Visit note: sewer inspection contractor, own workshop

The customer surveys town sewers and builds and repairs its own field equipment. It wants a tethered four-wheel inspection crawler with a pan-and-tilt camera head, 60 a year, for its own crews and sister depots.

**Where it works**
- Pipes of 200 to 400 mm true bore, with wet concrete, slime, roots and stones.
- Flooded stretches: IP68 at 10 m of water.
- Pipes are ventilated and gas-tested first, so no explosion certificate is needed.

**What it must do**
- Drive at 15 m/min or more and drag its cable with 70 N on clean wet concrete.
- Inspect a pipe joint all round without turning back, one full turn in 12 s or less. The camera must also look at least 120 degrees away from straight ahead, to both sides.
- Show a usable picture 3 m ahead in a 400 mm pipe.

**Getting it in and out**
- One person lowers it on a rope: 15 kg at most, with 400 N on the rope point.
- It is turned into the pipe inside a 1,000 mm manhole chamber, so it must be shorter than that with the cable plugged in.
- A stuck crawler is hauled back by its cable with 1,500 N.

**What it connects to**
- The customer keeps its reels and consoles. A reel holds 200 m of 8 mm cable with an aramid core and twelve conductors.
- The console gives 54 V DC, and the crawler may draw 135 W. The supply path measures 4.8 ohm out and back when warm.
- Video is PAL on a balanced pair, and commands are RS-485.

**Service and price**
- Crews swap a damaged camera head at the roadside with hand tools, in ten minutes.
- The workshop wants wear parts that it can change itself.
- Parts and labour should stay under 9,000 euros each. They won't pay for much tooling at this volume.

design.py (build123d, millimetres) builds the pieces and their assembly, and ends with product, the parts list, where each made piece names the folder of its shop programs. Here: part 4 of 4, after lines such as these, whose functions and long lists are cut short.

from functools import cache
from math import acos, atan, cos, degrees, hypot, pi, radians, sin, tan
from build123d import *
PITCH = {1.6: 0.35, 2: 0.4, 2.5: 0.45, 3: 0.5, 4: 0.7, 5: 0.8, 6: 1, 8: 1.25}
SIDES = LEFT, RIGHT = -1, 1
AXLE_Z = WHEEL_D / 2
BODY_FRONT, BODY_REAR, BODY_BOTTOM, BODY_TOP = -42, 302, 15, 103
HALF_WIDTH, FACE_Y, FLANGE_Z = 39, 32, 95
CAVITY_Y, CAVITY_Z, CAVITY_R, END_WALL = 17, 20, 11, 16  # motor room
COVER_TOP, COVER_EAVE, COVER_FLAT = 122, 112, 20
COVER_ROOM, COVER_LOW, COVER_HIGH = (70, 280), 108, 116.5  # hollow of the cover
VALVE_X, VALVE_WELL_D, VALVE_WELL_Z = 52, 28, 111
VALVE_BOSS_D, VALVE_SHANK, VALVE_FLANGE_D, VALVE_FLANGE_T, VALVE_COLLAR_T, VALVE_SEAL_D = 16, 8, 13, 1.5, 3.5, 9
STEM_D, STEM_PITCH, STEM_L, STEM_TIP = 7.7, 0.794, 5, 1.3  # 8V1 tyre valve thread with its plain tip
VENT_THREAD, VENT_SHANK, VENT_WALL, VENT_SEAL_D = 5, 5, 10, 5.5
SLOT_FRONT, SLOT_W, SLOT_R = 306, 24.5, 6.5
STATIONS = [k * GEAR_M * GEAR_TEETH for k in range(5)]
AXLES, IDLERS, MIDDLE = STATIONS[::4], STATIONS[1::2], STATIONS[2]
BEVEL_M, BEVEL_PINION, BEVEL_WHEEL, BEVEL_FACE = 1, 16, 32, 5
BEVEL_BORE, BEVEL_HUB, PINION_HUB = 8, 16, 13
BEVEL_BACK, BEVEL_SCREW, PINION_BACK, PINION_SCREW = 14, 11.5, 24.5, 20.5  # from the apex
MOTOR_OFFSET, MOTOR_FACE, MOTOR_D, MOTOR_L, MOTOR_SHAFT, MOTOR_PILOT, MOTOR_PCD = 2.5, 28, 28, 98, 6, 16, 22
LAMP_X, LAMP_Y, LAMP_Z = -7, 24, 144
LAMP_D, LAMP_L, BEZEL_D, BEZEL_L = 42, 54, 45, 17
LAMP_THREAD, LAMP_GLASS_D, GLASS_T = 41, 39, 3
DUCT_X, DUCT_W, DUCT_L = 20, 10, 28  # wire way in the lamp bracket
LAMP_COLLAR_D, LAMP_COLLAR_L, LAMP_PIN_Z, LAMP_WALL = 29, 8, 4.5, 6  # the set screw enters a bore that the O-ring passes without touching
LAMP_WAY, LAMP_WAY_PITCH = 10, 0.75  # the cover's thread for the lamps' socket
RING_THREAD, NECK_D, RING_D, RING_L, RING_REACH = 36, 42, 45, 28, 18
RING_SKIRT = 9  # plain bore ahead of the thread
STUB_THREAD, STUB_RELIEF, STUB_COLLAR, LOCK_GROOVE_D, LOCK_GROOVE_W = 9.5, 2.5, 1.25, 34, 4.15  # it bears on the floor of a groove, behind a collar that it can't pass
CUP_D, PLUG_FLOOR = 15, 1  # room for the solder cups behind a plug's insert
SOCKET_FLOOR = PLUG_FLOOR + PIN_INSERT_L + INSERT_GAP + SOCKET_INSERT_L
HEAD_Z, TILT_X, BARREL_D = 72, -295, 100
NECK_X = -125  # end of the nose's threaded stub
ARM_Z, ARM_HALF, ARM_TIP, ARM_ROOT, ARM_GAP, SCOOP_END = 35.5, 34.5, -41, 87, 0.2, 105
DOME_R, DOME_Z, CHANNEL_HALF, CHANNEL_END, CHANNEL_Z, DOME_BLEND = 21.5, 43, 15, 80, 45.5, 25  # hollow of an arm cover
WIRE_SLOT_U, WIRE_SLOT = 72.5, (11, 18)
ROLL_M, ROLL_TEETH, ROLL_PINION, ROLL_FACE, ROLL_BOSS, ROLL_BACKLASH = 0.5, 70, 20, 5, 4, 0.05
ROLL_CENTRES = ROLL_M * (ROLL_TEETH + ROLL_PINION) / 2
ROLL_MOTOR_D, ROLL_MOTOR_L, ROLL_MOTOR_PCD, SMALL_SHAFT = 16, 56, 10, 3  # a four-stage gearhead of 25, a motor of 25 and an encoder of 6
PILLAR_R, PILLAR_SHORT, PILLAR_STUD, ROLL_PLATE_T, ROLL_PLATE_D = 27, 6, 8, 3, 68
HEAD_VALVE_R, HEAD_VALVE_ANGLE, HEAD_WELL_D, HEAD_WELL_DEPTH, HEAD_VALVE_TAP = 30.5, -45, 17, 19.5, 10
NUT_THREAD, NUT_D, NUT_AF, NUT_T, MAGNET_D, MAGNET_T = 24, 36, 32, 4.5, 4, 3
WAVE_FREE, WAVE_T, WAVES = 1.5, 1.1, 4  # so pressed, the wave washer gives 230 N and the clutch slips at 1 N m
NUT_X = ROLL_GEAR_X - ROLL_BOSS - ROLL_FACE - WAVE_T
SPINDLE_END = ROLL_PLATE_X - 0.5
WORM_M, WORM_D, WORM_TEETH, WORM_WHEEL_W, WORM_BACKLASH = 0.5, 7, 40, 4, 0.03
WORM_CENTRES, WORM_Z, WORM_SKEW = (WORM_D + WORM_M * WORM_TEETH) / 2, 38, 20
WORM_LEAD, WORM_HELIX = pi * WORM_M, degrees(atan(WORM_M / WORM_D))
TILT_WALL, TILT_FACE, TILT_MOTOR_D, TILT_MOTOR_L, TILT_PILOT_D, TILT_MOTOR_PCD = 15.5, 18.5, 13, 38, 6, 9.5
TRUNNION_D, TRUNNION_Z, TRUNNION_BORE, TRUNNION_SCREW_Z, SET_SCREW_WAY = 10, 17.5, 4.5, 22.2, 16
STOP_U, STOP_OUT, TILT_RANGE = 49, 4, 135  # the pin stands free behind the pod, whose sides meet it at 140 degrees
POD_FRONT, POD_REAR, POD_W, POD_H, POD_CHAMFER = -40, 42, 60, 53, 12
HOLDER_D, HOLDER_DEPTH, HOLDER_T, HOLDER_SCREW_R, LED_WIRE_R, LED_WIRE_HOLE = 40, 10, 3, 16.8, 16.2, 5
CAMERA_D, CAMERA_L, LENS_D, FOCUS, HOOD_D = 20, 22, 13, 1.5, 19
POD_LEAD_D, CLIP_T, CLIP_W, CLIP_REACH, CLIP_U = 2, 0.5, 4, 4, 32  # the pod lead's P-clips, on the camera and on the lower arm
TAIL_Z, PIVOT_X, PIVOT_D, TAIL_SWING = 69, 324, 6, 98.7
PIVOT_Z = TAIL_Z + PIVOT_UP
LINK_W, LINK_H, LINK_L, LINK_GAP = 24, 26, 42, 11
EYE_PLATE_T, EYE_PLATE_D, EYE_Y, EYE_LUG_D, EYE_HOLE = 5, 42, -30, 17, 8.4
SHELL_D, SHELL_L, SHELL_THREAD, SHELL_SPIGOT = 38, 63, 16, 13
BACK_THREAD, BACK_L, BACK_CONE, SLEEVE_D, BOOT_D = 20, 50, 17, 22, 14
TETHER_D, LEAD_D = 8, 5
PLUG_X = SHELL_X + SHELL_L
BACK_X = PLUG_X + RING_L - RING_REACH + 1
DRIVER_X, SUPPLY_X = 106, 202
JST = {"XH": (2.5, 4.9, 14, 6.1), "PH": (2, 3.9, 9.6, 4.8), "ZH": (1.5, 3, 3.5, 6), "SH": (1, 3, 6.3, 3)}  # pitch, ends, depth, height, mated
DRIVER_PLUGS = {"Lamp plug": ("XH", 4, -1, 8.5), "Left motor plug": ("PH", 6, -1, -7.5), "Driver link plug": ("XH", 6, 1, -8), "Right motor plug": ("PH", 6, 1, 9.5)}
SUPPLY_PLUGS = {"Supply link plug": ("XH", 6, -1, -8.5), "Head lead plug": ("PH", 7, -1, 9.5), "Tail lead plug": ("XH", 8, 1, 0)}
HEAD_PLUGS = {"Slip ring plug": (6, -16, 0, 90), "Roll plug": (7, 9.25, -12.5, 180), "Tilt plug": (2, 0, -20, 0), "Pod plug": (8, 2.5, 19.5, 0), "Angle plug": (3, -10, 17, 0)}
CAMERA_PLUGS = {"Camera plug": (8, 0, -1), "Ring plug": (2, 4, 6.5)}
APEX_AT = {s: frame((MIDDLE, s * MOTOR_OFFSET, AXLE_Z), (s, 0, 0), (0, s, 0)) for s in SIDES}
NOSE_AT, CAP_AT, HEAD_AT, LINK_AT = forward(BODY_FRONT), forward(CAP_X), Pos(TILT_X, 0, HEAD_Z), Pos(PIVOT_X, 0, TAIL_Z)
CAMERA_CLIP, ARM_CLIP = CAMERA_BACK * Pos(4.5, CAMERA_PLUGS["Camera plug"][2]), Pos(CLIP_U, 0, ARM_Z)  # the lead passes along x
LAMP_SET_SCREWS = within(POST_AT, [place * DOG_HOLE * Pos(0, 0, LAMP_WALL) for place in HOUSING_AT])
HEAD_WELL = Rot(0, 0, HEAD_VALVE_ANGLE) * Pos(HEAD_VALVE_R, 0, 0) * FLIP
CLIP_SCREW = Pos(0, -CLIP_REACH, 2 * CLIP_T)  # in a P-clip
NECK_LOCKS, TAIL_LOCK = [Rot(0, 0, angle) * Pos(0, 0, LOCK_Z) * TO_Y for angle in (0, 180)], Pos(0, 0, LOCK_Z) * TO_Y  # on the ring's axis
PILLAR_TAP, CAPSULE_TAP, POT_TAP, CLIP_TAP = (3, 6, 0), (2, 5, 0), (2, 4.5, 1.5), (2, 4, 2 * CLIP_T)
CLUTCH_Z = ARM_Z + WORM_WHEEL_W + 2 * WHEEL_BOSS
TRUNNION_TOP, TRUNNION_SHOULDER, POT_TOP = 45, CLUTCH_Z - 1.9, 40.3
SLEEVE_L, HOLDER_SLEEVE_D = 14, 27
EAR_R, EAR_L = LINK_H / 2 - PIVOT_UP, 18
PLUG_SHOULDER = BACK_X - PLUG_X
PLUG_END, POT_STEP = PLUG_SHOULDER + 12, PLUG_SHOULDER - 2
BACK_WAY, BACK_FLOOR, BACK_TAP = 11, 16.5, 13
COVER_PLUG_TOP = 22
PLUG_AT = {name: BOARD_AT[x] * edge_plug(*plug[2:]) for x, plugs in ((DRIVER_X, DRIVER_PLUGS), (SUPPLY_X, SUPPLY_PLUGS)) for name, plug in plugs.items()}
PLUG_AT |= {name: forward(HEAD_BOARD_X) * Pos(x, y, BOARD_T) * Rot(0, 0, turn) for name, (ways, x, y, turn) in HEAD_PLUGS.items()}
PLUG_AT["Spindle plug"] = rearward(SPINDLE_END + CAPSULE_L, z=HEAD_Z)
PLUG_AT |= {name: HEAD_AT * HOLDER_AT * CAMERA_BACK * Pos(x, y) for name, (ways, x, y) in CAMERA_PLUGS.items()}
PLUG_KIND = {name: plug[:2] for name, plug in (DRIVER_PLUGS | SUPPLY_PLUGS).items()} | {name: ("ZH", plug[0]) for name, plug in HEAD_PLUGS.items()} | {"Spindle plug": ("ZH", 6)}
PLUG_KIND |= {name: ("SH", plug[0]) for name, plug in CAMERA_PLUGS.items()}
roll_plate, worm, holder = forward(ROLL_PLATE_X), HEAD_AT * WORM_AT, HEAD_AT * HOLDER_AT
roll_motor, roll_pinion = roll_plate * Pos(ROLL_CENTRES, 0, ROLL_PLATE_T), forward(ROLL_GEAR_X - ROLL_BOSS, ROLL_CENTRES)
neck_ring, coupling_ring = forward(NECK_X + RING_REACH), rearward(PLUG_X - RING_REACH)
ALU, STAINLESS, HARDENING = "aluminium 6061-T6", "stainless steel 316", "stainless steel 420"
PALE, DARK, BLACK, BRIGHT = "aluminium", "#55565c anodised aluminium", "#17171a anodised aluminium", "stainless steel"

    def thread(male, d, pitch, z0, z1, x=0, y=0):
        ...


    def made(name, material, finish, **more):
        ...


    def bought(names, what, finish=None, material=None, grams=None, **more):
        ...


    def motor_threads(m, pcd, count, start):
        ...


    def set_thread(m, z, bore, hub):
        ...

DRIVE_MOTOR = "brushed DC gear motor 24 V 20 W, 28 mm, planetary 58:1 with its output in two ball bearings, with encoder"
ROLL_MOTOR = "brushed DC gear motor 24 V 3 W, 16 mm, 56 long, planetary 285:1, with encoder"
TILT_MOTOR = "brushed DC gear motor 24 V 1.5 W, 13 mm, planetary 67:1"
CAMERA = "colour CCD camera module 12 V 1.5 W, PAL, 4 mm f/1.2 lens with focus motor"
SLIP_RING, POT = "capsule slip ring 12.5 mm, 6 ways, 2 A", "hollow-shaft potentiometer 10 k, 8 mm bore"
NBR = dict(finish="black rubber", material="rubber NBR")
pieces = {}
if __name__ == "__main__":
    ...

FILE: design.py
    for entry in (
        made("Body", ALU, DARK), made("Left side plate", ALU, DARK), made("Right side plate", ALU, DARK), made("Side guard", ALU, PALE),
        made("Top cover", ALU, PALE, threads=[thread(False, 8, 1, 0, VALVE_WELL_Z - BODY_TOP, VALVE_X), thread(False, LAMP_WAY, LAMP_WAY_PITCH, COVER_LOW - BODY_TOP, COVER_TOP - BODY_TOP, LAMP_X + DUCT_X)]),
        made("Valve cap", ALU, PALE, threads=[thread(False, STEM_D, STEM_PITCH, 0, STEM_L)]),
        made("Nose", ALU, PALE, threads=[thread(True, RING_THREAD, 1.5, BODY_FRONT - NECK_X - STUB_THREAD, BODY_FRONT - NECK_X)]),
        made("Rear block", ALU, PALE), made("Motor bracket", ALU, PALE),
        made("Drive shaft", "alloy steel 42CrMo4", "steel"), made("Idler shaft", "alloy steel 42CrMo4", "steel"), made("Axle", HARDENING, BRIGHT),
        made("Spur gear", "case-hardening steel 16MnCr5", "steel"), made("Wheel disc", ALU, PALE), made("Tyre", "rubber NR", "black rubber"),
        made("Driver board", "FR4", "green plastic"), made("Supply board", "FR4", "green plastic"), made("Head board", "FR4", "green plastic"), made("Lamp board", "FR4", "white plastic"),
        made("Lamp bracket", ALU, PALE), made("Lamp housing", ALU, PALE, threads=[thread(True, LAMP_THREAD, 1, LAMP_L - 10.35, LAMP_L)]),
        made("Lamp bezel", ALU, PALE, threads=[thread(False, LAMP_THREAD, 1, 0, 10)]),
        *(made(name, STAINLESS, BRIGHT, threads=[thread(False, RING_THREAD, 1.5, RING_SKIRT, RING_REACH - 1)]) for name in ("Neck ring", "Coupling ring")),
        made("Spindle", HARDENING, BRIGHT, threads=[thread(True, NUT_THREAD, 1, NECK_X - NUT_X - WAVE_T - 0.5, NECK_X - SPINDLE_END)]),
        made("Barrel cap", ALU, PALE, threads=[thread(False, 8, 1, HEAD_WELL_DEPTH, HEAD_WELL_DEPTH + HEAD_VALVE_TAP, HEAD_WELL.position.X, HEAD_WELL.position.Y)]),
        made("Roll gear", "phosphor bronze", "bronze"), made("Roll pinion", STAINLESS, BRIGHT), made("Ring nut", "brass C360", "brass", threads=[thread(False, NUT_THREAD, 1, 0, NUT_T)]),
        made("Roll motor plate", "aluminium 5052-H32", PALE), made("Fork", ALU, PALE), made("Arm cover", ALU, PALE), made("Bumper", "acetal (POM)", "#1c2038 plastic"),
        made("Drive trunnion", STAINLESS, BRIGHT, threads=[thread(True, 6, PITCH[6], CLUTCH_Z - 0.4, TRUNNION_TOP)]),
        made("Hollow trunnion", STAINLESS, BRIGHT), made("Worm wheel", "phosphor bronze", "bronze"), made("Worm", "alloy steel 42CrMo4", "steel"),
        made("Tilt bracket", ALU, PALE), made("Tilt motor plate", ALU, PALE), made("Pod", ALU, BLACK), made("Pod bezel", ALU, PALE), made("Camera holder", ALU, BLACK),
        made("Tail link", STAINLESS, BRIGHT, threads=[{"male": False, "d": SHELL_THREAD, "pitch": 1.5, "from": [LINK_L, 0, 0], "to": [LINK_L - SHELL_SPIGOT, 0, 0]}]),
        made("Eye plate", STAINLESS, BRIGHT),
        made("Socket shell", STAINLESS, BRIGHT, threads=[thread(True, SHELL_THREAD, 1.5, 2 - EYE_PLATE_T - SHELL_SPIGOT, -3.15), thread(True, RING_THREAD, 1.5, SHELL_L - STUB_THREAD, SHELL_L)]),
        made("Plug shell", STAINLESS, BRIGHT, threads=[thread(True, BACK_THREAD, 1.5, PLUG_SHOULDER + 2.65, PLUG_END)]),
        made("Back shell", STAINLESS, BRIGHT, threads=[thread(False, BACK_THREAD, 1.5, 0, BACK_TAP)]),

        # The wheel screws have a polyamide locking patch. All other screws and set screws but the coupling ring's, the clutch nut and the threads of socket shell
        # and back shell go in with medium threadlocker, which also keeps them from galling; it isn't listed among the joins
        bought("Side screw", "ISO10642 M4x16", BRIGHT), bought("Wheel screw", "ISO10642 M6x16", BRIGHT),
        bought("Guard screw, Cap screw", "ISO4762 M4x16", BRIGHT), bought("Cover screw, Bracket screw, Lamp bracket screw", "ISO4762 M4x12", BRIGHT),
        bought("Lamp bracket bolt", "ISO4762 M4x40", BRIGHT),
        bought("Nose screw", "ISO4762 M5x40", BRIGHT), bought("Rear screw", "ISO4762 M5x20", BRIGHT), bought("Motor screw", "ISO10642 M3x8", BRIGHT), bought("Board screw, Coupling lock screw", "ISO4762 M3x6", BRIGHT),
        bought("Head board screw", "ISO4762 M3x5", BRIGHT), bought("Arm screw", "ISO4762 M3x12", BRIGHT), bought("Bumper screw", "ISO4762 M3x16", BRIGHT), bought("Bezel screw", "ISO4762 M3x25", BRIGHT),
        bought("Tilt bracket screw", "ISO4762 M2.5x8", BRIGHT), bought("Slip ring screw, Roll motor screw, Tilt plate screw", "ISO4762 M2x6", BRIGHT), bought("Potentiometer screw", "ISO4762 M2x5", BRIGHT),
        bought("Holder screw", "ISO4762 M2x8", BRIGHT), bought("Lead clip screw", "ISO4762 M2x4", BRIGHT), bought("Tilt motor screw", "ISO4762 M1.6x4", BRIGHT),
        bought("Pinion set screw", "ISO4026 M4x4"), bought("Bevel set screw", "ISO4026 M3x4"), bought("Worm set screw", "ISO4026 M2x3"),
        bought("Roll set screw, Camera set screw", "ISO4026 M3x3"), bought("Ring nut screw", "ISO10642 M2x4", BRIGHT), bought("Neck lock screw", "ISO4026 M3x4", BRIGHT),
        bought("Lamp set screw", "set screw with dog point, ISO 4028 M4 x 8", BRIGHT, STAINLESS, threads=[thread(True, 4, PITCH[4], 0, 0.75 - LAMP_WALL)]), bought("Trunnion set screw", "ISO4026 M3x8", BRIGHT),
        bought("Side dowel", "ISO2338 4x10", BRIGHT), bought("Bracket dowel, Roll dowel", "ISO2338 3x8"), bought("Stop pin", "ISO2338 3x12", BRIGHT),
        bought("Cap dowel", "ISO2338 4x16", BRIGHT), bought("Tilt dowel", "ISO2338 2.5x8"),
        bought("Pivot pin", "ISO2338 6x26", BRIGHT), bought("Clutch nut", "ISO4035 M6"), bought("Eye nut", "ISO4035 M8", BRIGHT), bought("Eye lock nut", "ISO7040 M8", BRIGHT),
        bought("Tilt disc spring", "disc spring DIN 2093 A 12.5 x 6.2 x 0.7, 1.0 free", "blackened steel", "spring steel", flexible=True), bought("Magnet", "MAGNET 4x3"),
        bought("Axle bearing inner, Axle bearing outer", "BEARING 6901"), bought("Idler bearing inner, Idler bearing outer", "BEARING 6800"),
        bought("Roll bearing inner, Roll bearing outer", "double-row angular contact ball bearing 3805, 25 x 37 x 10", "steel", "bearing steel 100Cr6"),
        bought("Tilt bearing inner, Tilt bearing outer", "BEARING 688"),
        bought("Wheel bearing inner, Wheel bearing outer", "BEARING 6002"), bought("Far worm bearing inner, Far worm bearing outer", "BEARING 683"),
        bought("Near worm bearing inner, Near worm bearing outer", "ball bearing MR95, 5 x 9 x 3", "steel", "bearing steel 100Cr6"),
        bought("Pinion bush", "plain bearing bush 3 x 4.5 x 3, polymer", "grey plastic", "acetal (POM)"),
        bought("End seal", "ORING 30x2", **NBR), bought("Plug O-ring, Lamp O-ring", "ORING 23x2", **NBR), bought("Cap O-ring", "ORING 73x2", **NBR),
        bought("Trunnion O-ring", "ORING 11x1.5", **NBR), bought("Pod O-ring", "ORING 6.5x1.5", **NBR), bought("Window O-ring", "ORING 42x2", **NBR),
        # A side seal is no shorter than its groove, so that grease keeps it in the waists while the plate goes on.
        bought("Side seal", "O-ring NBR, 2 mm cord, 257 mm bore", **NBR), bought("Cover seal", "O-ring NBR, 2 mm cord, 230 mm bore", **NBR),
        bought("Duct seal", "O-ring NBR, 2 mm cord, 25 mm bore", **NBR), bought("Arm seal", "O-ring NBR, 1.5 mm cord, 83 mm bore", **NBR),
        # At each axle the seal's lip looks inward and holds the gas; the wiper's looks outward and holds the water, with grease between them.
        bought("Axle seal", "radial shaft seal 14 x 24 x 6 NBR, pressure type, 5 bar", **NBR), bought("Wiper", "radial shaft seal 14 x 24 x 4 NBR", **NBR),
        bought("Roll seal", "radial shaft seal 28 x 38 x 7 NBR, duo, two opposed lips, pressure type, 2 bar", **NBR), bought("Gland seal", "flat sealing washer 12 x 16 x 1.2 NBR", **NBR),
        bought("Lamp gasket", "silicone gasket 33 x 39 x 1", "white rubber", "silicone"), bought("Gap pad", "insulating thermal gap pad 44 x 7.5 x 1.5, 3 W/mK, self-adhesive", "grey rubber", "silicone"),
        bought("Lead grommet", "cable sealing grommet 5 x 14.5 x 7 NBR, with sleeve", **NBR), bought("Tether grommet", "cable sealing grommet 8 x 18 x 5.5 NBR, with sleeve", **NBR),
        bought("Tether boot", "cable bend relief grommet for 8 mm cable", **NBR), bought("Gland", "GLAND M12"), bought("Tether potting", "epoxy potting resin", "black plastic", "resin", 3),
        bought("Roll circlip", "circlip DIN 472 37 x 1.5", "blackened steel", "spring steel", flexible=True), bought("Tilt circlip", "circlip DIN 471 8 x 0.8", "blackened steel", "spring steel", flexible=True),
        bought("Roll wave washer", "wave spring washer 24.2 x 31 x 0.5, four waves, 1.5 free", "blackened steel", "spring steel", flexible=True),
        bought("Key", "parallel key DIN 6885 A 3 x 3 x 6", "steel", "steel C45"), bought("Bevel key", "parallel key DIN 6885 A 2 x 2 x 8", "steel", "steel C45"),
        bought("Lead clip", "P-clip for 2 mm cable, nylon", "white plastic", "PA6"),
        bought("Short pillar", "hexagon pillar M3 x 6, male-female, 8 mm stud", "brass", "brass C360", threads=[thread(True, 3, 0.5, 0, -PILLAR_STUD), thread(False, 3, 0.5, PILLAR_SHORT, PILLAR_SHORT - 4.8)]),
        bought("Eye bolt", "eye bolt DIN 444 M8 x 40, stainless", BRIGHT, STAINLESS, threads=[thread(True, 8, 1.25, 0, 22)]),
        # The valves' seats keep their anodising, and their O-rings keep the water from the threads.
        bought("Fill seal", "ORING 9x1", **NBR), bought("Relief seal", "ORING 5.5x1", **NBR),
        bought("Fill valve", "tyre valve 8V1, stainless, screw-in M8 x 1", BRIGHT, STAINLESS,
               threads=[thread(True, 8, 1, -VALVE_SHANK, 0), thread(True, STEM_D, STEM_PITCH, VALVE_COLLAR_T, VALVE_COLLAR_T + STEM_L - STEM_TIP)]),
        bought("Relief valve", "screw-in relief valve M5, opens at 1 bar", BRIGHT, STAINLESS, threads=[thread(True, VENT_THREAD, PITCH[VENT_THREAD], -VENT_SHANK, 0)]),
        bought("Cover socket", "round panel socket M10 x 0.75, 4 ways, 3 A", "black plastic", "PBT-GF30", 2, threads=[thread(True, LAMP_WAY, LAMP_WAY_PITCH, 0, 7)]),
        bought("Cover plug", "round keyed cable plug, 4 ways, 3 A", "black plastic", "PBT-GF30", 2),
        bought("Drive motor", DRIVE_MOTOR, "steel", "steel C45", 270, threads=motor_threads(3, MOTOR_PCD, 4, 45)), bought("Drive motor shaft", DRIVE_MOTOR, "steel", "steel C45", 5),
        bought("Roll motor", ROLL_MOTOR, "steel", "steel C45", 54, threads=motor_threads(2, ROLL_MOTOR_PCD, 2, 90)), bought("Roll motor shaft", ROLL_MOTOR, "steel", "steel C45", 0.9),
        bought("Tilt motor", TILT_MOTOR, "steel", "steel C45", 26, threads=motor_threads(1.6, TILT_MOTOR_PCD, 2, 0)), bought("Tilt motor shaft", TILT_MOTOR, "steel", "steel C45", 0.9),
        bought("Bevel pinion", "bevel gear module 1, 16 teeth, hardened steel", "blackened steel", "steel C45", threads=set_thread(4, PINION_SCREW, MOTOR_SHAFT, PINION_HUB)),
        bought("Bevel wheel", "bevel gear module 1, 32 teeth, hardened steel, with keyway", "blackened steel", "steel C45", threads=set_thread(3, BEVEL_SCREW, BEVEL_BORE, BEVEL_HUB)),
        bought("Slip ring", SLIP_RING, "black plastic", "PBT-GF30", 8), bought("Slip ring rotor", SLIP_RING, "black plastic", "PBT-GF30", 2),
        bought("Potentiometer", POT, "blue plastic", "PBT-GF30", 3), bought("Potentiometer rotor", POT, "white plastic", "acetal (POM)", 1),
        bought("Camera", CAMERA, "black plastic", "aluminium 6061-T6", 25, threads=[thread(False, 2, PITCH[2], -CAMERA_L, CLIP_TAP[1] - CAMERA_L, *tuple((CAMERA_CLIP * CLIP_SCREW).position)[:2])]),
        bought("Lens", CAMERA, "black plastic", "glass", 5),
        bought("Window", "sapphire window 48 x 3", "clear", "glass", 22), bought("Lamp glass", "borosilicate glass disc 39 x 3", "clear", "glass", 8),
        bought("Bulb", "halogen reflector bulb MR11 GU4 12 V 20 W", "chrome", "glass", 12), bought("Bulb socket", "ceramic lamp holder GU4", "white plastic", "ceramic", 5),
        bought("Pin insert", "keyed connector insert 18 mm, 12 pins, 5 A", "black plastic", "PBT-GF30", 7), bought("Socket insert", "keyed connector insert 18 mm, 12 sockets, 5 A", "black plastic", "PBT-GF30", 8),
        *(bought(name, f"connector JST {family}, {ways} ways, {'' if name in CAMERA_PLUGS else 'header with '}keyed plug", "white plastic", "PA6") for name, (family, ways) in PLUG_KIND.items()),
    ):
        pieces |= entry

    def each(name, *numbers):
        """Names of copies; one number n stands for 1 to n, two for the first and the last."""
        first, last = numbers if len(numbers) == 2 else (1, *(numbers or (1,)))
        return [f"{name}-{k}" for k in range(first, last + 1)]

    def first(names):
        return [f"{name}-1" for name in names.split(", ")]

    def rings(kind, k):
        return [f"{kind} bearing inner-{k}", f"{kind} bearing outer-{k}"]

    def put(copies, way, travel=40):
        return {"put": [copies] if isinstance(copies, str) else copies, "from": list(way), "travel": travel}

    def group(name, base, *steps):
        return {"group": name, "steps": [{"put": [base] if isinstance(base, str) else base}, *steps]}

    UP, DOWN, AHEAD, BEHIND, OUT = (0, 0, 1), (0, 0, -1), (-1, 0, 0), (1, 0, 0), {s: (0, s, 0) for s in SIDES}

    # ============================================================ the two drive trains
    bodies, joints, couples, joins, drives = {"chassis": ["Body-1"]}, [], [], [], []
    trains, plates, wheels = [], [], []

    def hinge(name, parent, copies, at, axis, **more):
        bodies[name] = copies
        joints.append({"name": name, "type": "hinge", "on": parent, "moves": name, "at": list(at), "axis": list(axis), **more})

    for i, (s, side) in enumerate(zip(SIDES, ("left", "right"))):
        n, plate, out, inward = i + 1, f"{side.title()} side plate-1", OUT[s], OUT[-s]
        names = [f"{side} {part}" for part in ("front wheel", "front idler", "drive shaft", "rear idler", "rear wheel")]
        gears = each("Spur gear", 5 * i + 1, 5 * i + 5)
        shafts = [f"Axle-{2 * i + 1}", f"Idler shaft-{2 * i + 1}", f"Drive shaft-{n}", f"Idler shaft-{2 * i + 2}", f"Axle-{2 * i + 2}"]
        axles = [(rings("Axle", 2 * i + k), rings("Wheel", 2 * i + k)) for k in (1, 2)]
        bearings = [axles[0], *((rings("Idler", 6 * i + k), rings("Idler", 6 * i + k + 1)) for k in (1, 3, 5)), axles[1]]
        motor, output, pinion, bevel = f"Drive motor-{n}", f"Drive motor shaft-{n}", f"Bevel pinion-{n}", f"Bevel wheel-{n}"
        dowels, pins = each("Side dowel", 2 * i + 1, 2 * i + 2), each("Bracket dowel", 2 * i + 1, 2 * i + 2)
        joins += [[dowel, "Body-1", "press"] for dowel in dowels + pins]
        trains += [put(dowels, out), put(pins, UP, 90),
                   group(f"{side} motor", f"Motor bracket-{n}", put([motor, output], (s, 0, 0)), put(each("Motor screw", 4 * i + 1, 4 * i + 4), (-s, 0, 0)), put(pinion, (-s, 0, 0)), put(f"Pinion set screw-{n}", UP)),
                   put(f"@{side} motor", UP, 100), put(each("Bracket screw", 2 * i + 1, 2 * i + 2), UP, 100)]
        meshing, fitting = [{"put": [bevel], "path": [[-6 * s, 0, 0], [0, 0, 90]]}], []
        for k, (x, name, gear, shaft, (inside, outside)) in enumerate(zip(STATIONS, names, gears, shafts, bearings)):
            keys = [] if x in IDLERS else [f"Key-{3 * i + k // 2 + 1}", *[f"Bevel key-{n}"] * (x == MIDDLE)]
            copies = [shaft, gear, *keys, inside[0], outside[0]]
            joins += [[copy, shaft, "press"] for copy in copies[1:]]
            # Gear and bearings are pressed on at the bench; the shaft then slides into the greased pocket, and the side plate over it, by hand.
            meshing += [group(f"{name} gear", shaft, *(put(key, (s, 0, 0)) for key in keys), put(gear, inward), put(inside, inward), put(outside, out, 60)), put(f"@{name} gear", out)]
            if x == MIDDLE:
                copies += [bevel, f"Bevel set screw-{n}"]
                meshing.append(put(f"Bevel set screw-{n}", UP, 60))
            if x in AXLES:
                w = shaft.rpartition("-")[2]
                copies += [f"Wheel disc-{w}", f"Tyre-{w}", f"Wheel screw-{w}"]
                joins += [[f"Tyre-{w}", f"Wheel disc-{w}", "glue"], [f"Axle seal-{w}", plate, "press"], [f"Wiper-{w}", plate, "press"]]
                fitting += [put(f"Axle seal-{w}", out), put(f"Wiper-{w}", out)]
                wheels += [group(name, f"Wheel disc-{w}", put(f"Tyre-{w}", inward)), put(f"@{name}", out), put(f"Wheel screw-{w}", out)]
            hinge(name, "chassis", copies, (x, s * FACE_Y, AXLE_Z), (0, -1, 0))
        hinge(f"{side} motor", "chassis", [output, pinion, f"Pinion set screw-{n}"], APEX_AT[s].position, (s, 0, 0))
        couples += [{"follows": names[k], "drive": names[k + 1], "ratio": -1, "between": [gears[k], gears[k + 1]]} for k in (3, 2, 1, 0)]
        couples.append({"follows": f"{side} motor", "drive": names[2], "ratio": s * BEVEL_WHEEL / BEVEL_PINION, "between": [pinion, bevel]})
        # 6,000 rpm through 58:1 and 2:1 is 52 rpm, or 18 m/min; the drivers' limit of 1.5 A gives the peak, just past where the tyres slip.
        drives.append({"joint": names[4], "by": [motor, output], "rated": 2.4, "peak": 3.0, "speed": 310, "brake": False})
        plates.append(meshing)
        plates.append([put(f"Side seal-{n}", out), group(f"{side} plate", plate, *fitting), put(f"@{side} plate", out, 60), put(each("Side screw", 12 * i + 1, 12 * i + 12), out)])
        wheels += [put(f"Side guard-{n}", out), put(each("Guard screw", 3 * i + 1, 3 * i + 3), UP, 60)]

    # ============================================================ head and tail
    head_plugs, worm_way = [f"{name}-1" for name in HEAD_PLUGS], Plane(worm).z_dir
    hinge("head roll", "chassis", [
        *first("Fork, Barrel cap, Cap O-ring, Roll seal, Roll bearing outer, Roll circlip, Slip ring rotor, Roll motor plate, Roll motor, Head board, Tilt bracket, Tilt motor, Potentiometer, Stop pin"),
        *first("Cap dowel, Pinion bush, Tilt motor plate, Far worm bearing outer, Near worm bearing outer"), *each("Roll dowel", 2), *each("Tilt dowel", 2), *each("Tilt plate screw", 2), *each("Trunnion O-ring", 2),
        "Fill seal-2", "Fill valve-2", "Valve cap-2", "Relief seal-2", "Relief valve-2", *each("Cap screw", 6), "Lead clip-2", "Lead clip screw-2", *each("Short pillar", 3), *each("Roll motor screw", 2), *each("Head board screw", 3), *head_plugs,
        *each("Arm cover", 2), *each("Arm seal", 2), *each("Arm screw", 12), *each("Bumper", 2), *each("Bumper screw", 4), *each("Tilt bearing outer", 2),
        *each("Tilt bracket screw", 2), *each("Tilt motor screw", 2), *each("Potentiometer screw", 2)], CAP_AT.position, AHEAD)
    hinge("roll pinion", "head roll", first("Roll motor shaft, Roll pinion, Roll set screw"), roll_pinion.position, AHEAD)
    hinge("head tilt", "head roll", [
        *first("Pod, Pod bezel, Window, Window O-ring, Camera holder, Camera, Camera set screw, Lamp board, Drive trunnion, Hollow trunnion, Worm wheel, Tilt disc spring, Clutch nut, Tilt circlip, Potentiometer rotor"),
        *first("Pod O-ring, Camera plug, Ring plug, Lead clip, Lead clip screw"), *each("Bezel screw", 4), *each("Holder screw", 2), *each("Trunnion set screw", 2), *each("Tilt bearing inner", 2)], HEAD_AT.position, UP, range=[-TILT_RANGE, TILT_RANGE])
    hinge("worm", "head roll", first("Tilt motor shaft, Worm, Worm set screw, Far worm bearing inner, Near worm bearing inner"), worm.position, worm_way)
    bodies["focus"] = ["Lens-1"]
    joints.append({"name": "focus", "type": "slide", "on": "head tilt", "moves": "focus", "at": list(holder.position), "axis": AHEAD, "range": [-FOCUS, FOCUS]})
    hinge("tail", "chassis", [*first("Tail link, Lead grommet, Eye plate, Eye bolt, Eye nut, Eye lock nut, Socket shell, Plug shell, Tether potting, Tether grommet, Back shell, Tether boot"),
                              "Coupling ring-1", "Coupling lock screw-1", "Pin insert-2", "Socket insert-2", "Plug O-ring-2"], (PIVOT_X, 0, PIVOT_Z), (0, -1, 0), range=[0, TAIL_SWING])
    couples += [{"follows": "roll pinion", "drive": "head roll", "ratio": ROLL_TEETH / ROLL_PINION, "between": first("Roll pinion, Roll gear")},
                {"follows": "worm", "drive": "head tilt", "ratio": WORM_TEETH, "between": first("Worm, Worm wheel")}]
    # The slip clutches set the peak torques of the head.
    drives += [{"joint": "head roll", "by": first("Roll motor, Roll motor shaft"), "rated": 0.8, "peak": 1.0, "speed": 36, "brake": False},
               {"joint": "head tilt", "by": first("Tilt motor, Tilt motor shaft"), "rated": 0.35, "peak": 0.45, "speed": 27, "brake": False},
               {"joint": "focus", "by": first("Camera, Lens"), "rated": 1, "peak": 2, "speed": 1, "brake": False}]
    joins += [
        *([f"{name}-1", f"{board} board-1", "solder"] for board, names in (("Driver", DRIVER_PLUGS), ("Supply", SUPPLY_PLUGS), ("Head", HEAD_PLUGS)) for name in names),
        *([f"Bulb socket-{k}", f"Bulb-{k}", "press"] for k in (1, 2)),
        ["Cover plug-1", "Cover socket-1", "press"], ["Pin insert-1", "Spindle-1", "glue"], ["Socket insert-1", "Nose-1", "glue"],
        ["Pin insert-2", "Socket shell-1", "glue"], ["Socket insert-2", "Plug shell-1", "glue"], ["Tether potting-1", "Plug shell-1", "glue"], ["Tether boot-1", "Back shell-1", "snap"],
        *([f"Pivot pin-{k}", "Rear block-1", "press"] for k in (1, 2)),
        *([pad, "Body-1", "glue"] for pad in each("Gap pad", 4)), *([f"{name}-1", "Camera-1", "press"] for name in CAMERA_PLUGS),
        ["Roll bearing inner-1", "Spindle-1", "press"], ["Roll bearing outer-1", "Barrel cap-1", "press"],
        ["Spindle plug-1", "Slip ring-1", "glue"],  # its header is potted on the capsule's tail
        ["Roll seal-1", "Barrel cap-1", "press"], ["Roll circlip-1", "Barrel cap-1", "snap"], ["Magnet-1", "Ring nut-1", "glue"],
        ["Slip ring rotor-1", "Head board-1", "glue"],  # a soft bead of silicone, which peels off when the board is changed
        ["Tilt bearing inner-1", "Drive trunnion-1", "press"], ["Tilt bearing inner-2", "Hollow trunnion-1", "press"],
        ["Tilt circlip-1", "Hollow trunnion-1", "snap"], ["Potentiometer rotor-1", "Hollow trunnion-1", "press"],
        ["Stop pin-1", "Fork-1", "press"],  # with retaining compound, which seals its hole
        *([copy, "Barrel cap-1", "press"] for copy in (*first("Cap dowel, Pinion bush"), *each("Roll dowel", 2))), *([copy, "Fork-1", "press"] for copy in each("Tilt dowel", 2)),
        *([copy, "Worm-1", "press"] for copy in first("Far worm bearing inner, Near worm bearing inner")),
    ]

    # ============================================================ order of assembly
    def lamp(k):
        return [group(f"bulb {k}", f"Bulb-{k}", put(f"Bulb socket-{k}", BEHIND)),
                group(f"lamp {k}", f"Lamp housing-{k}", put(f"Lamp O-ring-{k}", BEHIND), put(f"@bulb {k}", AHEAD, 50), *(put(f"{name}-{k}", AHEAD) for name in ("Lamp gasket", "Lamp glass", "Lamp bezel"))),
                put(f"@lamp {k}", AHEAD), put(f"Lamp set screw-{k}", Plane(LAMP_SET_SCREWS[k - 1]).z_dir)]

    def valve(k, way):
        return [group(f"fill valve {k}", f"Fill valve-{k}", put(f"Fill seal-{k}", -Vector(way))), put(f"@fill valve {k}", way), put(f"Valve cap-{k}", way)]

    def vent(k, way):
        return [group(f"relief valve {k}", f"Relief valve-{k}", put(f"Relief seal-{k}", -Vector(way))), put(f"@relief valve {k}", way)]

    def populated(board, names, way):
        return group(f"{board} board".lower(), f"{board} board-1", put([f"{name}-1" for name in names], way))

    def arm(k, way):
        return [put(f"Arm seal-{k}", way), put(f"Arm cover-{k}", way), put(each("Arm screw", 6 * k - 5, 6 * k), way), put(f"Bumper-{k}", AHEAD), put(each("Bumper screw", 2 * k - 1, 2 * k), AHEAD)]

    order = [
        {"put": ["Body-1"]}, *trains, *plates[0], *plates[2],
        group("eye plate", "Eye bolt-1", put("Eye nut-1", AHEAD), put("Eye plate-1", AHEAD), put("Eye lock nut-1", AHEAD)),
        group("tail socket", "Tail link-1", put("Lead grommet-1", BEHIND), put("@eye plate", BEHIND), put("Socket shell-1", BEHIND), put("Pin insert-2", BEHIND, 50)),
        # The tail is a bench unit: its lead is drawn through, clamped in the gland, given its plug and tested, and the plug then passes the body's port.
        group("rear block", "Rear block-1", put("@tail socket", BEHIND), put("Pivot pin-1", OUT[LEFT]), put("Pivot pin-2", OUT[RIGHT]), put("Gland seal-1", AHEAD), put("Gland-1", AHEAD), put("End seal-2", AHEAD)),
        put("@rear block", BEHIND, 50), put(each("Rear screw", 4), BEHIND, 60),
        *plates[1], *plates[3],
        # The head lead's crimped wires are clicked into their plug once they are through the nose.
        group("nose", "Nose-1", put("Socket insert-1", AHEAD, 50), put("End seal-1", BEHIND)), put("@nose", AHEAD), put(each("Nose screw", 4), AHEAD, 90),
        put(each("Gap pad", 4), UP), populated("Driver", DRIVER_PLUGS, UP), put("@driver board", UP), populated("Supply", SUPPLY_PLUGS, UP), put("@supply board", UP), put(each("Board screw", 8), UP),
        put("Cover seal-1", UP),
        group("cover", "Top cover-1", *valve(1, UP), *vent(1, UP), put("Cover socket-1", DOWN)), put("@cover", UP), put(each("Cover screw", 12), UP),
        # The lamps are a unit with a plug of its own, which goes on after the cover's screws.
        group("lamps", "Lamp bracket-1", *lamp(1), *lamp(2), put("Duct seal-1", DOWN)),
        put("Cover plug-1", UP), put("@lamps", UP), put(each("Lamp bracket screw", 2), UP, 60), put("Lamp bracket bolt-1", UP, 60), *wheels,

        group("camera", "Camera holder-1", put(["Camera-1", "Lens-1"], BEHIND), put("Camera set screw-1", OUT[LEFT]), put("Lamp board-1", AHEAD),
              put(first("Camera plug, Ring plug"), OUT[RIGHT]), put("Lead clip-1", BEHIND), put("Lead clip screw-1", BEHIND)),
        group("pod", "Pod-1", put("Pod O-ring-1", DOWN)),
        group("drive trunnion", "Drive trunnion-1", put(rings("Tilt", 1), UP)),
        group("hollow trunnion", "Hollow trunnion-1", put(rings("Tilt", 2), DOWN), put("Tilt circlip-1", DOWN)),
        group("worm", "Worm-1", put(rings("Far worm", 1), -worm_way), put(rings("Near worm", 1), worm_way)),
        group("tilt motor", "Tilt motor plate-1", put(first("Tilt motor, Tilt motor shaft"), worm_way), put(each("Tilt motor screw", 2), -worm_way)),
        group("tilt drive", "Tilt bracket-1", put("@worm", worm_way), put("@tilt motor", worm_way), put(each("Tilt plate screw", 2), worm_way, 50), put("Worm set screw-1", UP)),
        # The pod is hung empty. The pod lead's crimped wires are pushed up the hollow trunnion one by one, out of the pod's front, and clicked into their plug;
        # it is plugged and clipped to the camera there, and its slack is coiled in behind it.
        group("fork", "Fork-1", put("Trunnion O-ring-1", UP), put("Trunnion O-ring-2", DOWN), put("@pod", AHEAD, 100), put("@drive trunnion", UP), put("@hollow trunnion", DOWN),
              put(each("Trunnion set screw", 2), OUT[RIGHT]), put("Stop pin-1", DOWN), put("@camera", AHEAD, 50), put(each("Holder screw", 2), AHEAD),
              put("Window O-ring-1", AHEAD), put("Window-1", AHEAD), put("Pod bezel-1", AHEAD), put(each("Bezel screw", 4), AHEAD),
              put("Worm wheel-1", UP), put("Tilt disc spring-1", UP), put("Clutch nut-1", UP),
              put("@tilt drive", Vector(UP) - worm_way * tan(radians(WORM_HELIX))), put(each("Tilt dowel", 2), UP), put(each("Tilt bracket screw", 2), UP),
              put(first("Potentiometer, Potentiometer rotor"), DOWN), put(each("Potentiometer screw", 2), DOWN), put("Lead clip-2", DOWN), put("Lead clip screw-2", DOWN),
              *arm(1, UP), *arm(2, DOWN), *vent(2, OUT[LEFT])),
        # The spindle lead is soldered to the pin insert before that is potted. It reaches 25 mm out of the spindle's mouth, is plugged to the slip ring there, and coils as that goes in.
        group("spindle", "Spindle-1", put("Pin insert-1", BEHIND), put("Plug O-ring-1", BEHIND), put("Neck ring-1", AHEAD, 90)),
        {"group": "slip ring", "steps": [{"put": first("Slip ring, Slip ring rotor")}, put("Spindle plug-1", BEHIND)]},
        group("ring nut", "Ring nut-1", put("Magnet-1", AHEAD)),
        group("roll drive", "Roll motor plate-1", put(first("Roll motor, Roll motor shaft"), AHEAD), put(each("Roll motor screw", 2), BEHIND), put("Roll pinion-1", BEHIND), put("Roll set screw-1", OUT[RIGHT])),
        populated("Head", HEAD_PLUGS, AHEAD),
        group("head", "Barrel cap-1", put(first("Cap dowel, Pinion bush"), AHEAD), put("Roll seal-1", BEHIND), *valve(2, BEHIND), put(rings("Roll", 1), AHEAD),
              put("Roll circlip-1", AHEAD), put("@spindle", BEHIND, 70), put("Roll gear-1", AHEAD), put("Roll wave washer-1", AHEAD), put("@ring nut", AHEAD), put("Ring nut screw-1", AHEAD),
              put("@slip ring", AHEAD), put(each("Slip ring screw", 3), AHEAD), put(each("Roll dowel", 2), AHEAD), put("@roll drive", AHEAD), put(each("Short pillar", 3), AHEAD),
              put("@head board", AHEAD, 50), put(each("Head board screw", 3), AHEAD), put("Cap O-ring-1", AHEAD, 80), put("@fork", AHEAD, 80), put(each("Cap screw", 6), BEHIND)),
        put("@head", AHEAD), *(put(f"Neck lock screw-{k}", Plane(neck_ring * place).z_dir, 10) for k, place in enumerate(NECK_LOCKS, 1)),
        group("back shell", "Back shell-1", put("Tether grommet-1", AHEAD), put("Tether boot-1", BEHIND)),
        group("tether plug", "Plug shell-1", put("Socket insert-2", AHEAD), {"put": ["Tether potting-1"], "in_place": "poured"}, put("Plug O-ring-2", AHEAD), put("Coupling ring-1", BEHIND, 50), put("@back shell", BEHIND)),
        put("@tether plug", BEHIND), put("Coupling lock screw-1", UP),
    ]

    # ============================================================ cables
    def way(body, radius, *corners):
        """Points along straight runs that are joined by bends of that radius."""
        corners = [Vector(corner) for corner in corners]
        runs = [(b - a).normalized() for a, b in zip(corners, corners[1:])]
        points = [(corners[0], runs[0])]
        for corner, before, after in zip(corners[1:], runs, runs[1:]):
            reach = radius * tan(radians(before.get_angle(after)) / 2)
            points += [(corner - before * reach, before), (corner + after * reach, after)]
        points.append((corners[-1], runs[-1]))
        points = [point for point, before in zip(points, [None, *points]) if not before or (point[0] - before[0]).length > 0.7]
        return [[body, [round(v, 2) for v in at], [round(v, 3) for v in run]] for at, run in points]

    def mouth(name):
        family = PLUG_KIND[name][0]
        return (PLUG_AT[name] * Pos(0, 0, JST[family][3] / (1 if family == "ZH" else 2))).position

    def cable(d, finish, *ways):
        return {"d": d, "finish": finish, "through": [point for points in ways for point in points]}

    def coil(x0, x1, radius, turns):
        """Loose wires that leave the roll axis at x0, wind round it, and are back on it at x1."""
        count, step = round(8 * turns), (x1 - x0) / round(8 * turns)
        spots = [Vector(x0 + step * k, 0, HEAD_Z) + Vector(0, cos(k * pi / 4), sin(k * pi / 4)) * radius * min(1, k / 3, (count - k) / 3) for k in range(count + 1)]
        runs = [Vector(step, 0, 0), *(b - a for a, b in zip(spots, spots[2:])), Vector(step, 0, 0)]
        return [["chassis", [round(v, 2) for v in at], [round(v, 3) for v in run.normalized()]] for at, run in zip(spots, runs)]

    def lamp_leads(s, pole):
        """From the driver board to the cover's socket, and from its plug to a bulb."""
        start, x, y, z = mouth("Lamp plug") + (0, s * (2.5 + 1.25 * pole), 0), LAMP_X + DUCT_X, s * (1.6 + 0.8 * pole), LAMP_Z - 1.2 * pole
        terminal, low = (LAMP_X - LAMP_L + 37, s * LAMP_Y + 2 * pole, z), BODY_TOP - 3
        return [cable(1.5, "white rubber", way("chassis", 5.5, start, start - (3, 0, 0), (start.X - 9, start.Y, low), (VALVE_X - 12, start.Y, low), (x + 12, y, low), (x, y, low), (x, y, COVER_LOW - 1.5))),
                cable(1.5, "white rubber", way("chassis", 5.5, (x, y, COVER_LOW + COVER_PLUG_TOP), (x, y, z), (x, terminal[1], z), terminal))]

    def motor_lead(s, name, y):
        start, x = mouth(name), MIDDLE + s * (MOTOR_FACE + MOTOR_L - 6)
        return cable(3, "black rubber", way("chassis", 10, start, start + (10 * s, 0, 0), (start.X + 13 * s, y, 81), (x, s * (MOTOR_OFFSET + 6), 81), (x, s * (MOTOR_OFFSET + 6), AXLE_Z + 12.6)))

    tail_in, head_out, slot_x, under = mouth("Tail lead plug"), mouth("Head lead plug"), TILT_X + WIRE_SLOT_U, HEAD_Z - CHANNEL_Z + 1.5
    ring_in, roll_out, tilt_out, pod_out, angle_in = (mouth(name) for name in HEAD_PLUGS)
    camera_in, ring_out, clipped = mouth("Camera plug"), mouth("Ring plug"), HEAD_Z - ARM_Z - CLIP_T - POD_LEAD_D / 2
    service_loop = [(TILT_X + u, y, HEAD_Z + z) for u, y, z in ((0, 0, -7.5), (0, -13, -7.5), (16, -13, -7), (16, 13, -6), (-2, 13, -4.5), (-2, -13, -3), (16, -13, -2), (16, 14, -1))]
    # The head lead lies on the driver board, which keeps it off the bevel wheels, and passes to the right of the lamps' plug.
    over_board = [(head_out.X - 20, head_out.Y, COVER_LOW), *((x, CAVITY_Y + 0.5, BODY_TOP + 2) for x in (DRIVER_X - 16, VALVE_X - 12))]
    tilt_back = (worm * Pos(0, 1, TILT_FACE + TILT_MOTOR_L)).position
    roll_side = Vector(0, roll_out.Y - ROLL_CENTRES, roll_out.Z - HEAD_Z).normalized() * ROLL_MOTOR_D / 2 + (slot_x, ROLL_CENTRES, HEAD_Z)

    # Rails
    #   54 V, 5 A: from the console's isolated supply, by the tether, the tail lead and a 6.3 A fuse. The console's latching stop button opens it, which cuts every drive.
    #     Four cores of 0.5 mm2 and four contacts carry each pole, and bus and video take the other four. With the reel's slip ring, contacts and fuse, 200 m have 4.2 ohm at 20 C and 4.8 at 60 C.
    #     The peak of 135 W then draws 3.4 to 3.8 A and leaves 40 to 36 V, and 173 to 151 W could arrive. Under 34 V the supply board has the lamps dimmed.
    #   24 V, 5 A for drives and lamps, which take 4.7 A at their peak: step-down converter on the supply board, which runs down to 24 V or less; to the driver board by the link lead.
    #   24 V, 1 A for the head, which takes 0.5 A: a second converter and a 1 A fuse on the supply board; to the head board by the head lead, spindle lead, slip ring and rotor lead.
    #   12 V, 1 A for the camera: converter on the head board. 3.3 V for logic and sensors: a regulator on each of these three boards.
    # Loads and inputs
    #   Drive motors, 1.2 A rated and 1.5 A peak, and their encoders: a DRV8871 each and the controller of the driver board, by the motor leads. No brakes: the bridges short the motors.
    #     Hauled back dead, the motors feed the driver board, which wakes and above 26 V lights the lamps and shorts the motors; a surge diode clamps the rail until then.
    #   Halogen lamps, two in series, 1.7 A: MOSFET on the driver board, which starts them softly, by the lamp leads and the cover's socket and plug.
    #   Roll motor with encoder, 0.2 A, and tilt motor, 0.1 A: a DRV8871 each on the head board, by the roll and tilt leads. The roll lead's seventh way grounds its screen.
    #   Tilt potentiometer: head board, by the angle lead. Hall switch: on the head board; its angle from upright is stored once the ring nut is locked.
    #   Camera with its focus motor, and LED ring: head board, by the pod lead; the ring's pair runs on from the camera by a plug of its own.
    #   Gas pressure: a sensor for the hull on the supply board, beside the inclinometer, and one for the head on the head board.
    #   Video: a balanced line driver with pre-emphasis on the head board, then a screened 100 ohm pair to a transformer in the console. The head lead's seventh way grounds its screen.
    #   Bus: all boards talk RS-485 and halt after 0.5 s without it. The return lifts the crawler's ground by 9 V at most; the transceivers, here and in the console, work to 25 V and bear 70 V.
    #     Where the bus enters the supply board, a blocker and a clamp guard each line against surges and against the 54 V.
    # The pod lead is eight loose 0.6 mm wires with fine strands and no jacket. Between its two clips 215 mm are free, and its two turns in the pod take the tilt by winding up.
    # The spindle lead is six such wires.
    # The tail lead has 2 mm of slack at the pivot. The lamp leads, and those from the fork, are 60 mm longer than drawn, so that they can be unplugged
    cables = [
        cable(TETHER_D, "#66705f rubber", way("tail", 45, (PLUG_X - PLUG_FLOOR, 0, TAIL_Z), (BACK_X + BACK_L + 18, 0, TAIL_Z), (BACK_X + BACK_L + 70, 30, TAIL_Z - 8))),
        cable(LEAD_D, "black rubber", way("tail", 1, (PLUG_X - SOCKET_FLOOR, 0, TAIL_Z), (PIVOT_X + EAR_L, 0, TAIL_Z)),
              way("chassis", 16.3, (SLOT_FRONT, 0, TAIL_Z), (tail_in.X + 17, 0, TAIL_Z), tail_in + (17, 0, 0), tail_in)),
        cable(4, "grey rubber", way("chassis", 1, mouth("Supply link plug"), mouth("Driver link plug"))),
        cable(3.5, "grey rubber", way("chassis", 11.5, head_out, head_out - (4, 0, 0), *over_board, (BODY_FRONT + END_WALL + 12, 0, HEAD_Z), (NECK_X + SOCKET_FLOOR, 0, HEAD_Z))),
        motor_lead(LEFT, "Left motor plug", -8.5), motor_lead(RIGHT, "Right motor plug", 13), *(lead for s in SIDES for pole in (-1, 1) for lead in lamp_leads(s, pole)),
        cable(2, "grey rubber", coil(NECK_X + PLUG_FLOOR, mouth("Spindle plug").X, 6.5, 2)),
        cable(2.2, "grey rubber", way("head roll", 7.5, (SPINDLE_END - 11.5, 0, HEAD_Z), (ring_in.X - 9, 0, HEAD_Z), ring_in - (9, 0, 0), ring_in)),
        cable(2, "red rubber", way("head roll", 7, roll_out, (slot_x, roll_out.Y, roll_out.Z), roll_side)),
        cable(1.6, "red rubber", way("head roll", 5.5, tilt_out, (slot_x + 1, 0, tilt_out.Z), (slot_x + 1, tilt_back.Y, tilt_back.Z), tilt_back)),
        cable(POD_LEAD_D, "black rubber",
              way("head roll", 6.4, pod_out, (slot_x, pod_out.Y, pod_out.Z), (slot_x, 0, clipped), (TILT_X + CLIP_U - 5, 0, clipped), (TILT_X + 13, 0, under), (TILT_X, 0, under), (TILT_X, 0, HEAD_Z - ARM_Z)),
              way("head tilt", 6.4, (TILT_X, 0, HEAD_Z - TRUNNION_Z), *service_loop, (camera_in.X, 14, camera_in.Z), camera_in)),
        cable(1.2, "blue rubber", way("head roll", 4.5, angle_in, (slot_x, -6, angle_in.Z), (slot_x, -6, HEAD_Z - WORM_Z), (TILT_X + 7.4, -6, HEAD_Z - WORM_Z))),
        cable(1.2, "red rubber", way("head tilt", 4.5, ring_out, (ring_out.X, LED_WIRE_R, ring_out.Z), (holder.position.X + SLEEVE_L - 2, LED_WIRE_R, HEAD_Z), (holder.position.X - HOLDER_T, LED_WIRE_R, HEAD_Z))),
    ]

    product = {
        "name": "Sewer pipe inspection crawler",
        "yearly": 60,
        "pieces": pieces, "bodies": bodies, "joins": joins, "joints": joints, "couples": couples, "drives": drives, "cables": cables, "order": order,
        "stops": [{"joint": "tail", "at": angle, "between": first("Tail link, Rear block")} for angle in (0, TAIL_SWING)],
        "rolls": {"along": AHEAD, "wheels": [[f"{side} {end} wheel", f"Tyre-{2 * i + k + 1}"] for i, side in enumerate(("left", "right")) for k, end in enumerate(("front", "rear"))]},
        # The pod carries only its own camera; the crawler's load is the tether's drag. The drives give 87 N rated and 109 N at their peak;
        # the tyres pass 80 N on clean concrete and 35 to 60 N in slime, which sets how far it gets.
        "tools": [{"on": "Window-1", "at": [TILT_X + POD_FRONT - GLASS_T, 0, HEAD_Z], "payload_kg": 0}],
        "show": [{"move": {"roll": 300}, "seconds": 2}, {"light": True, "seconds": 0.3}, {"move": {"head tilt": 90, "focus": FOCUS}, "seconds": 1},
                 {"move": {"head roll": 360}, "seconds": 2, "steady": True}, {"move": {"head tilt": -70, "focus": -FOCUS}, "seconds": 1.2},
                 {"move": {"head tilt": 0, "focus": 0, "roll": 0}, "seconds": 1.5}],
        "spec": {"grams": 12000, "size": [869, 148, 167], "volts": 54, "watts": 135, "ip": 68,
                 "loads": [{"on": "Plug shell-1", "newtons": 1500, "way": BEHIND}, {"on": "Eye bolt-1", "newtons": 400, "way": BEHIND}, {"in": "Body-1", "bar": 1}, {"in": "Fork-1", "bar": 1}]},
    }
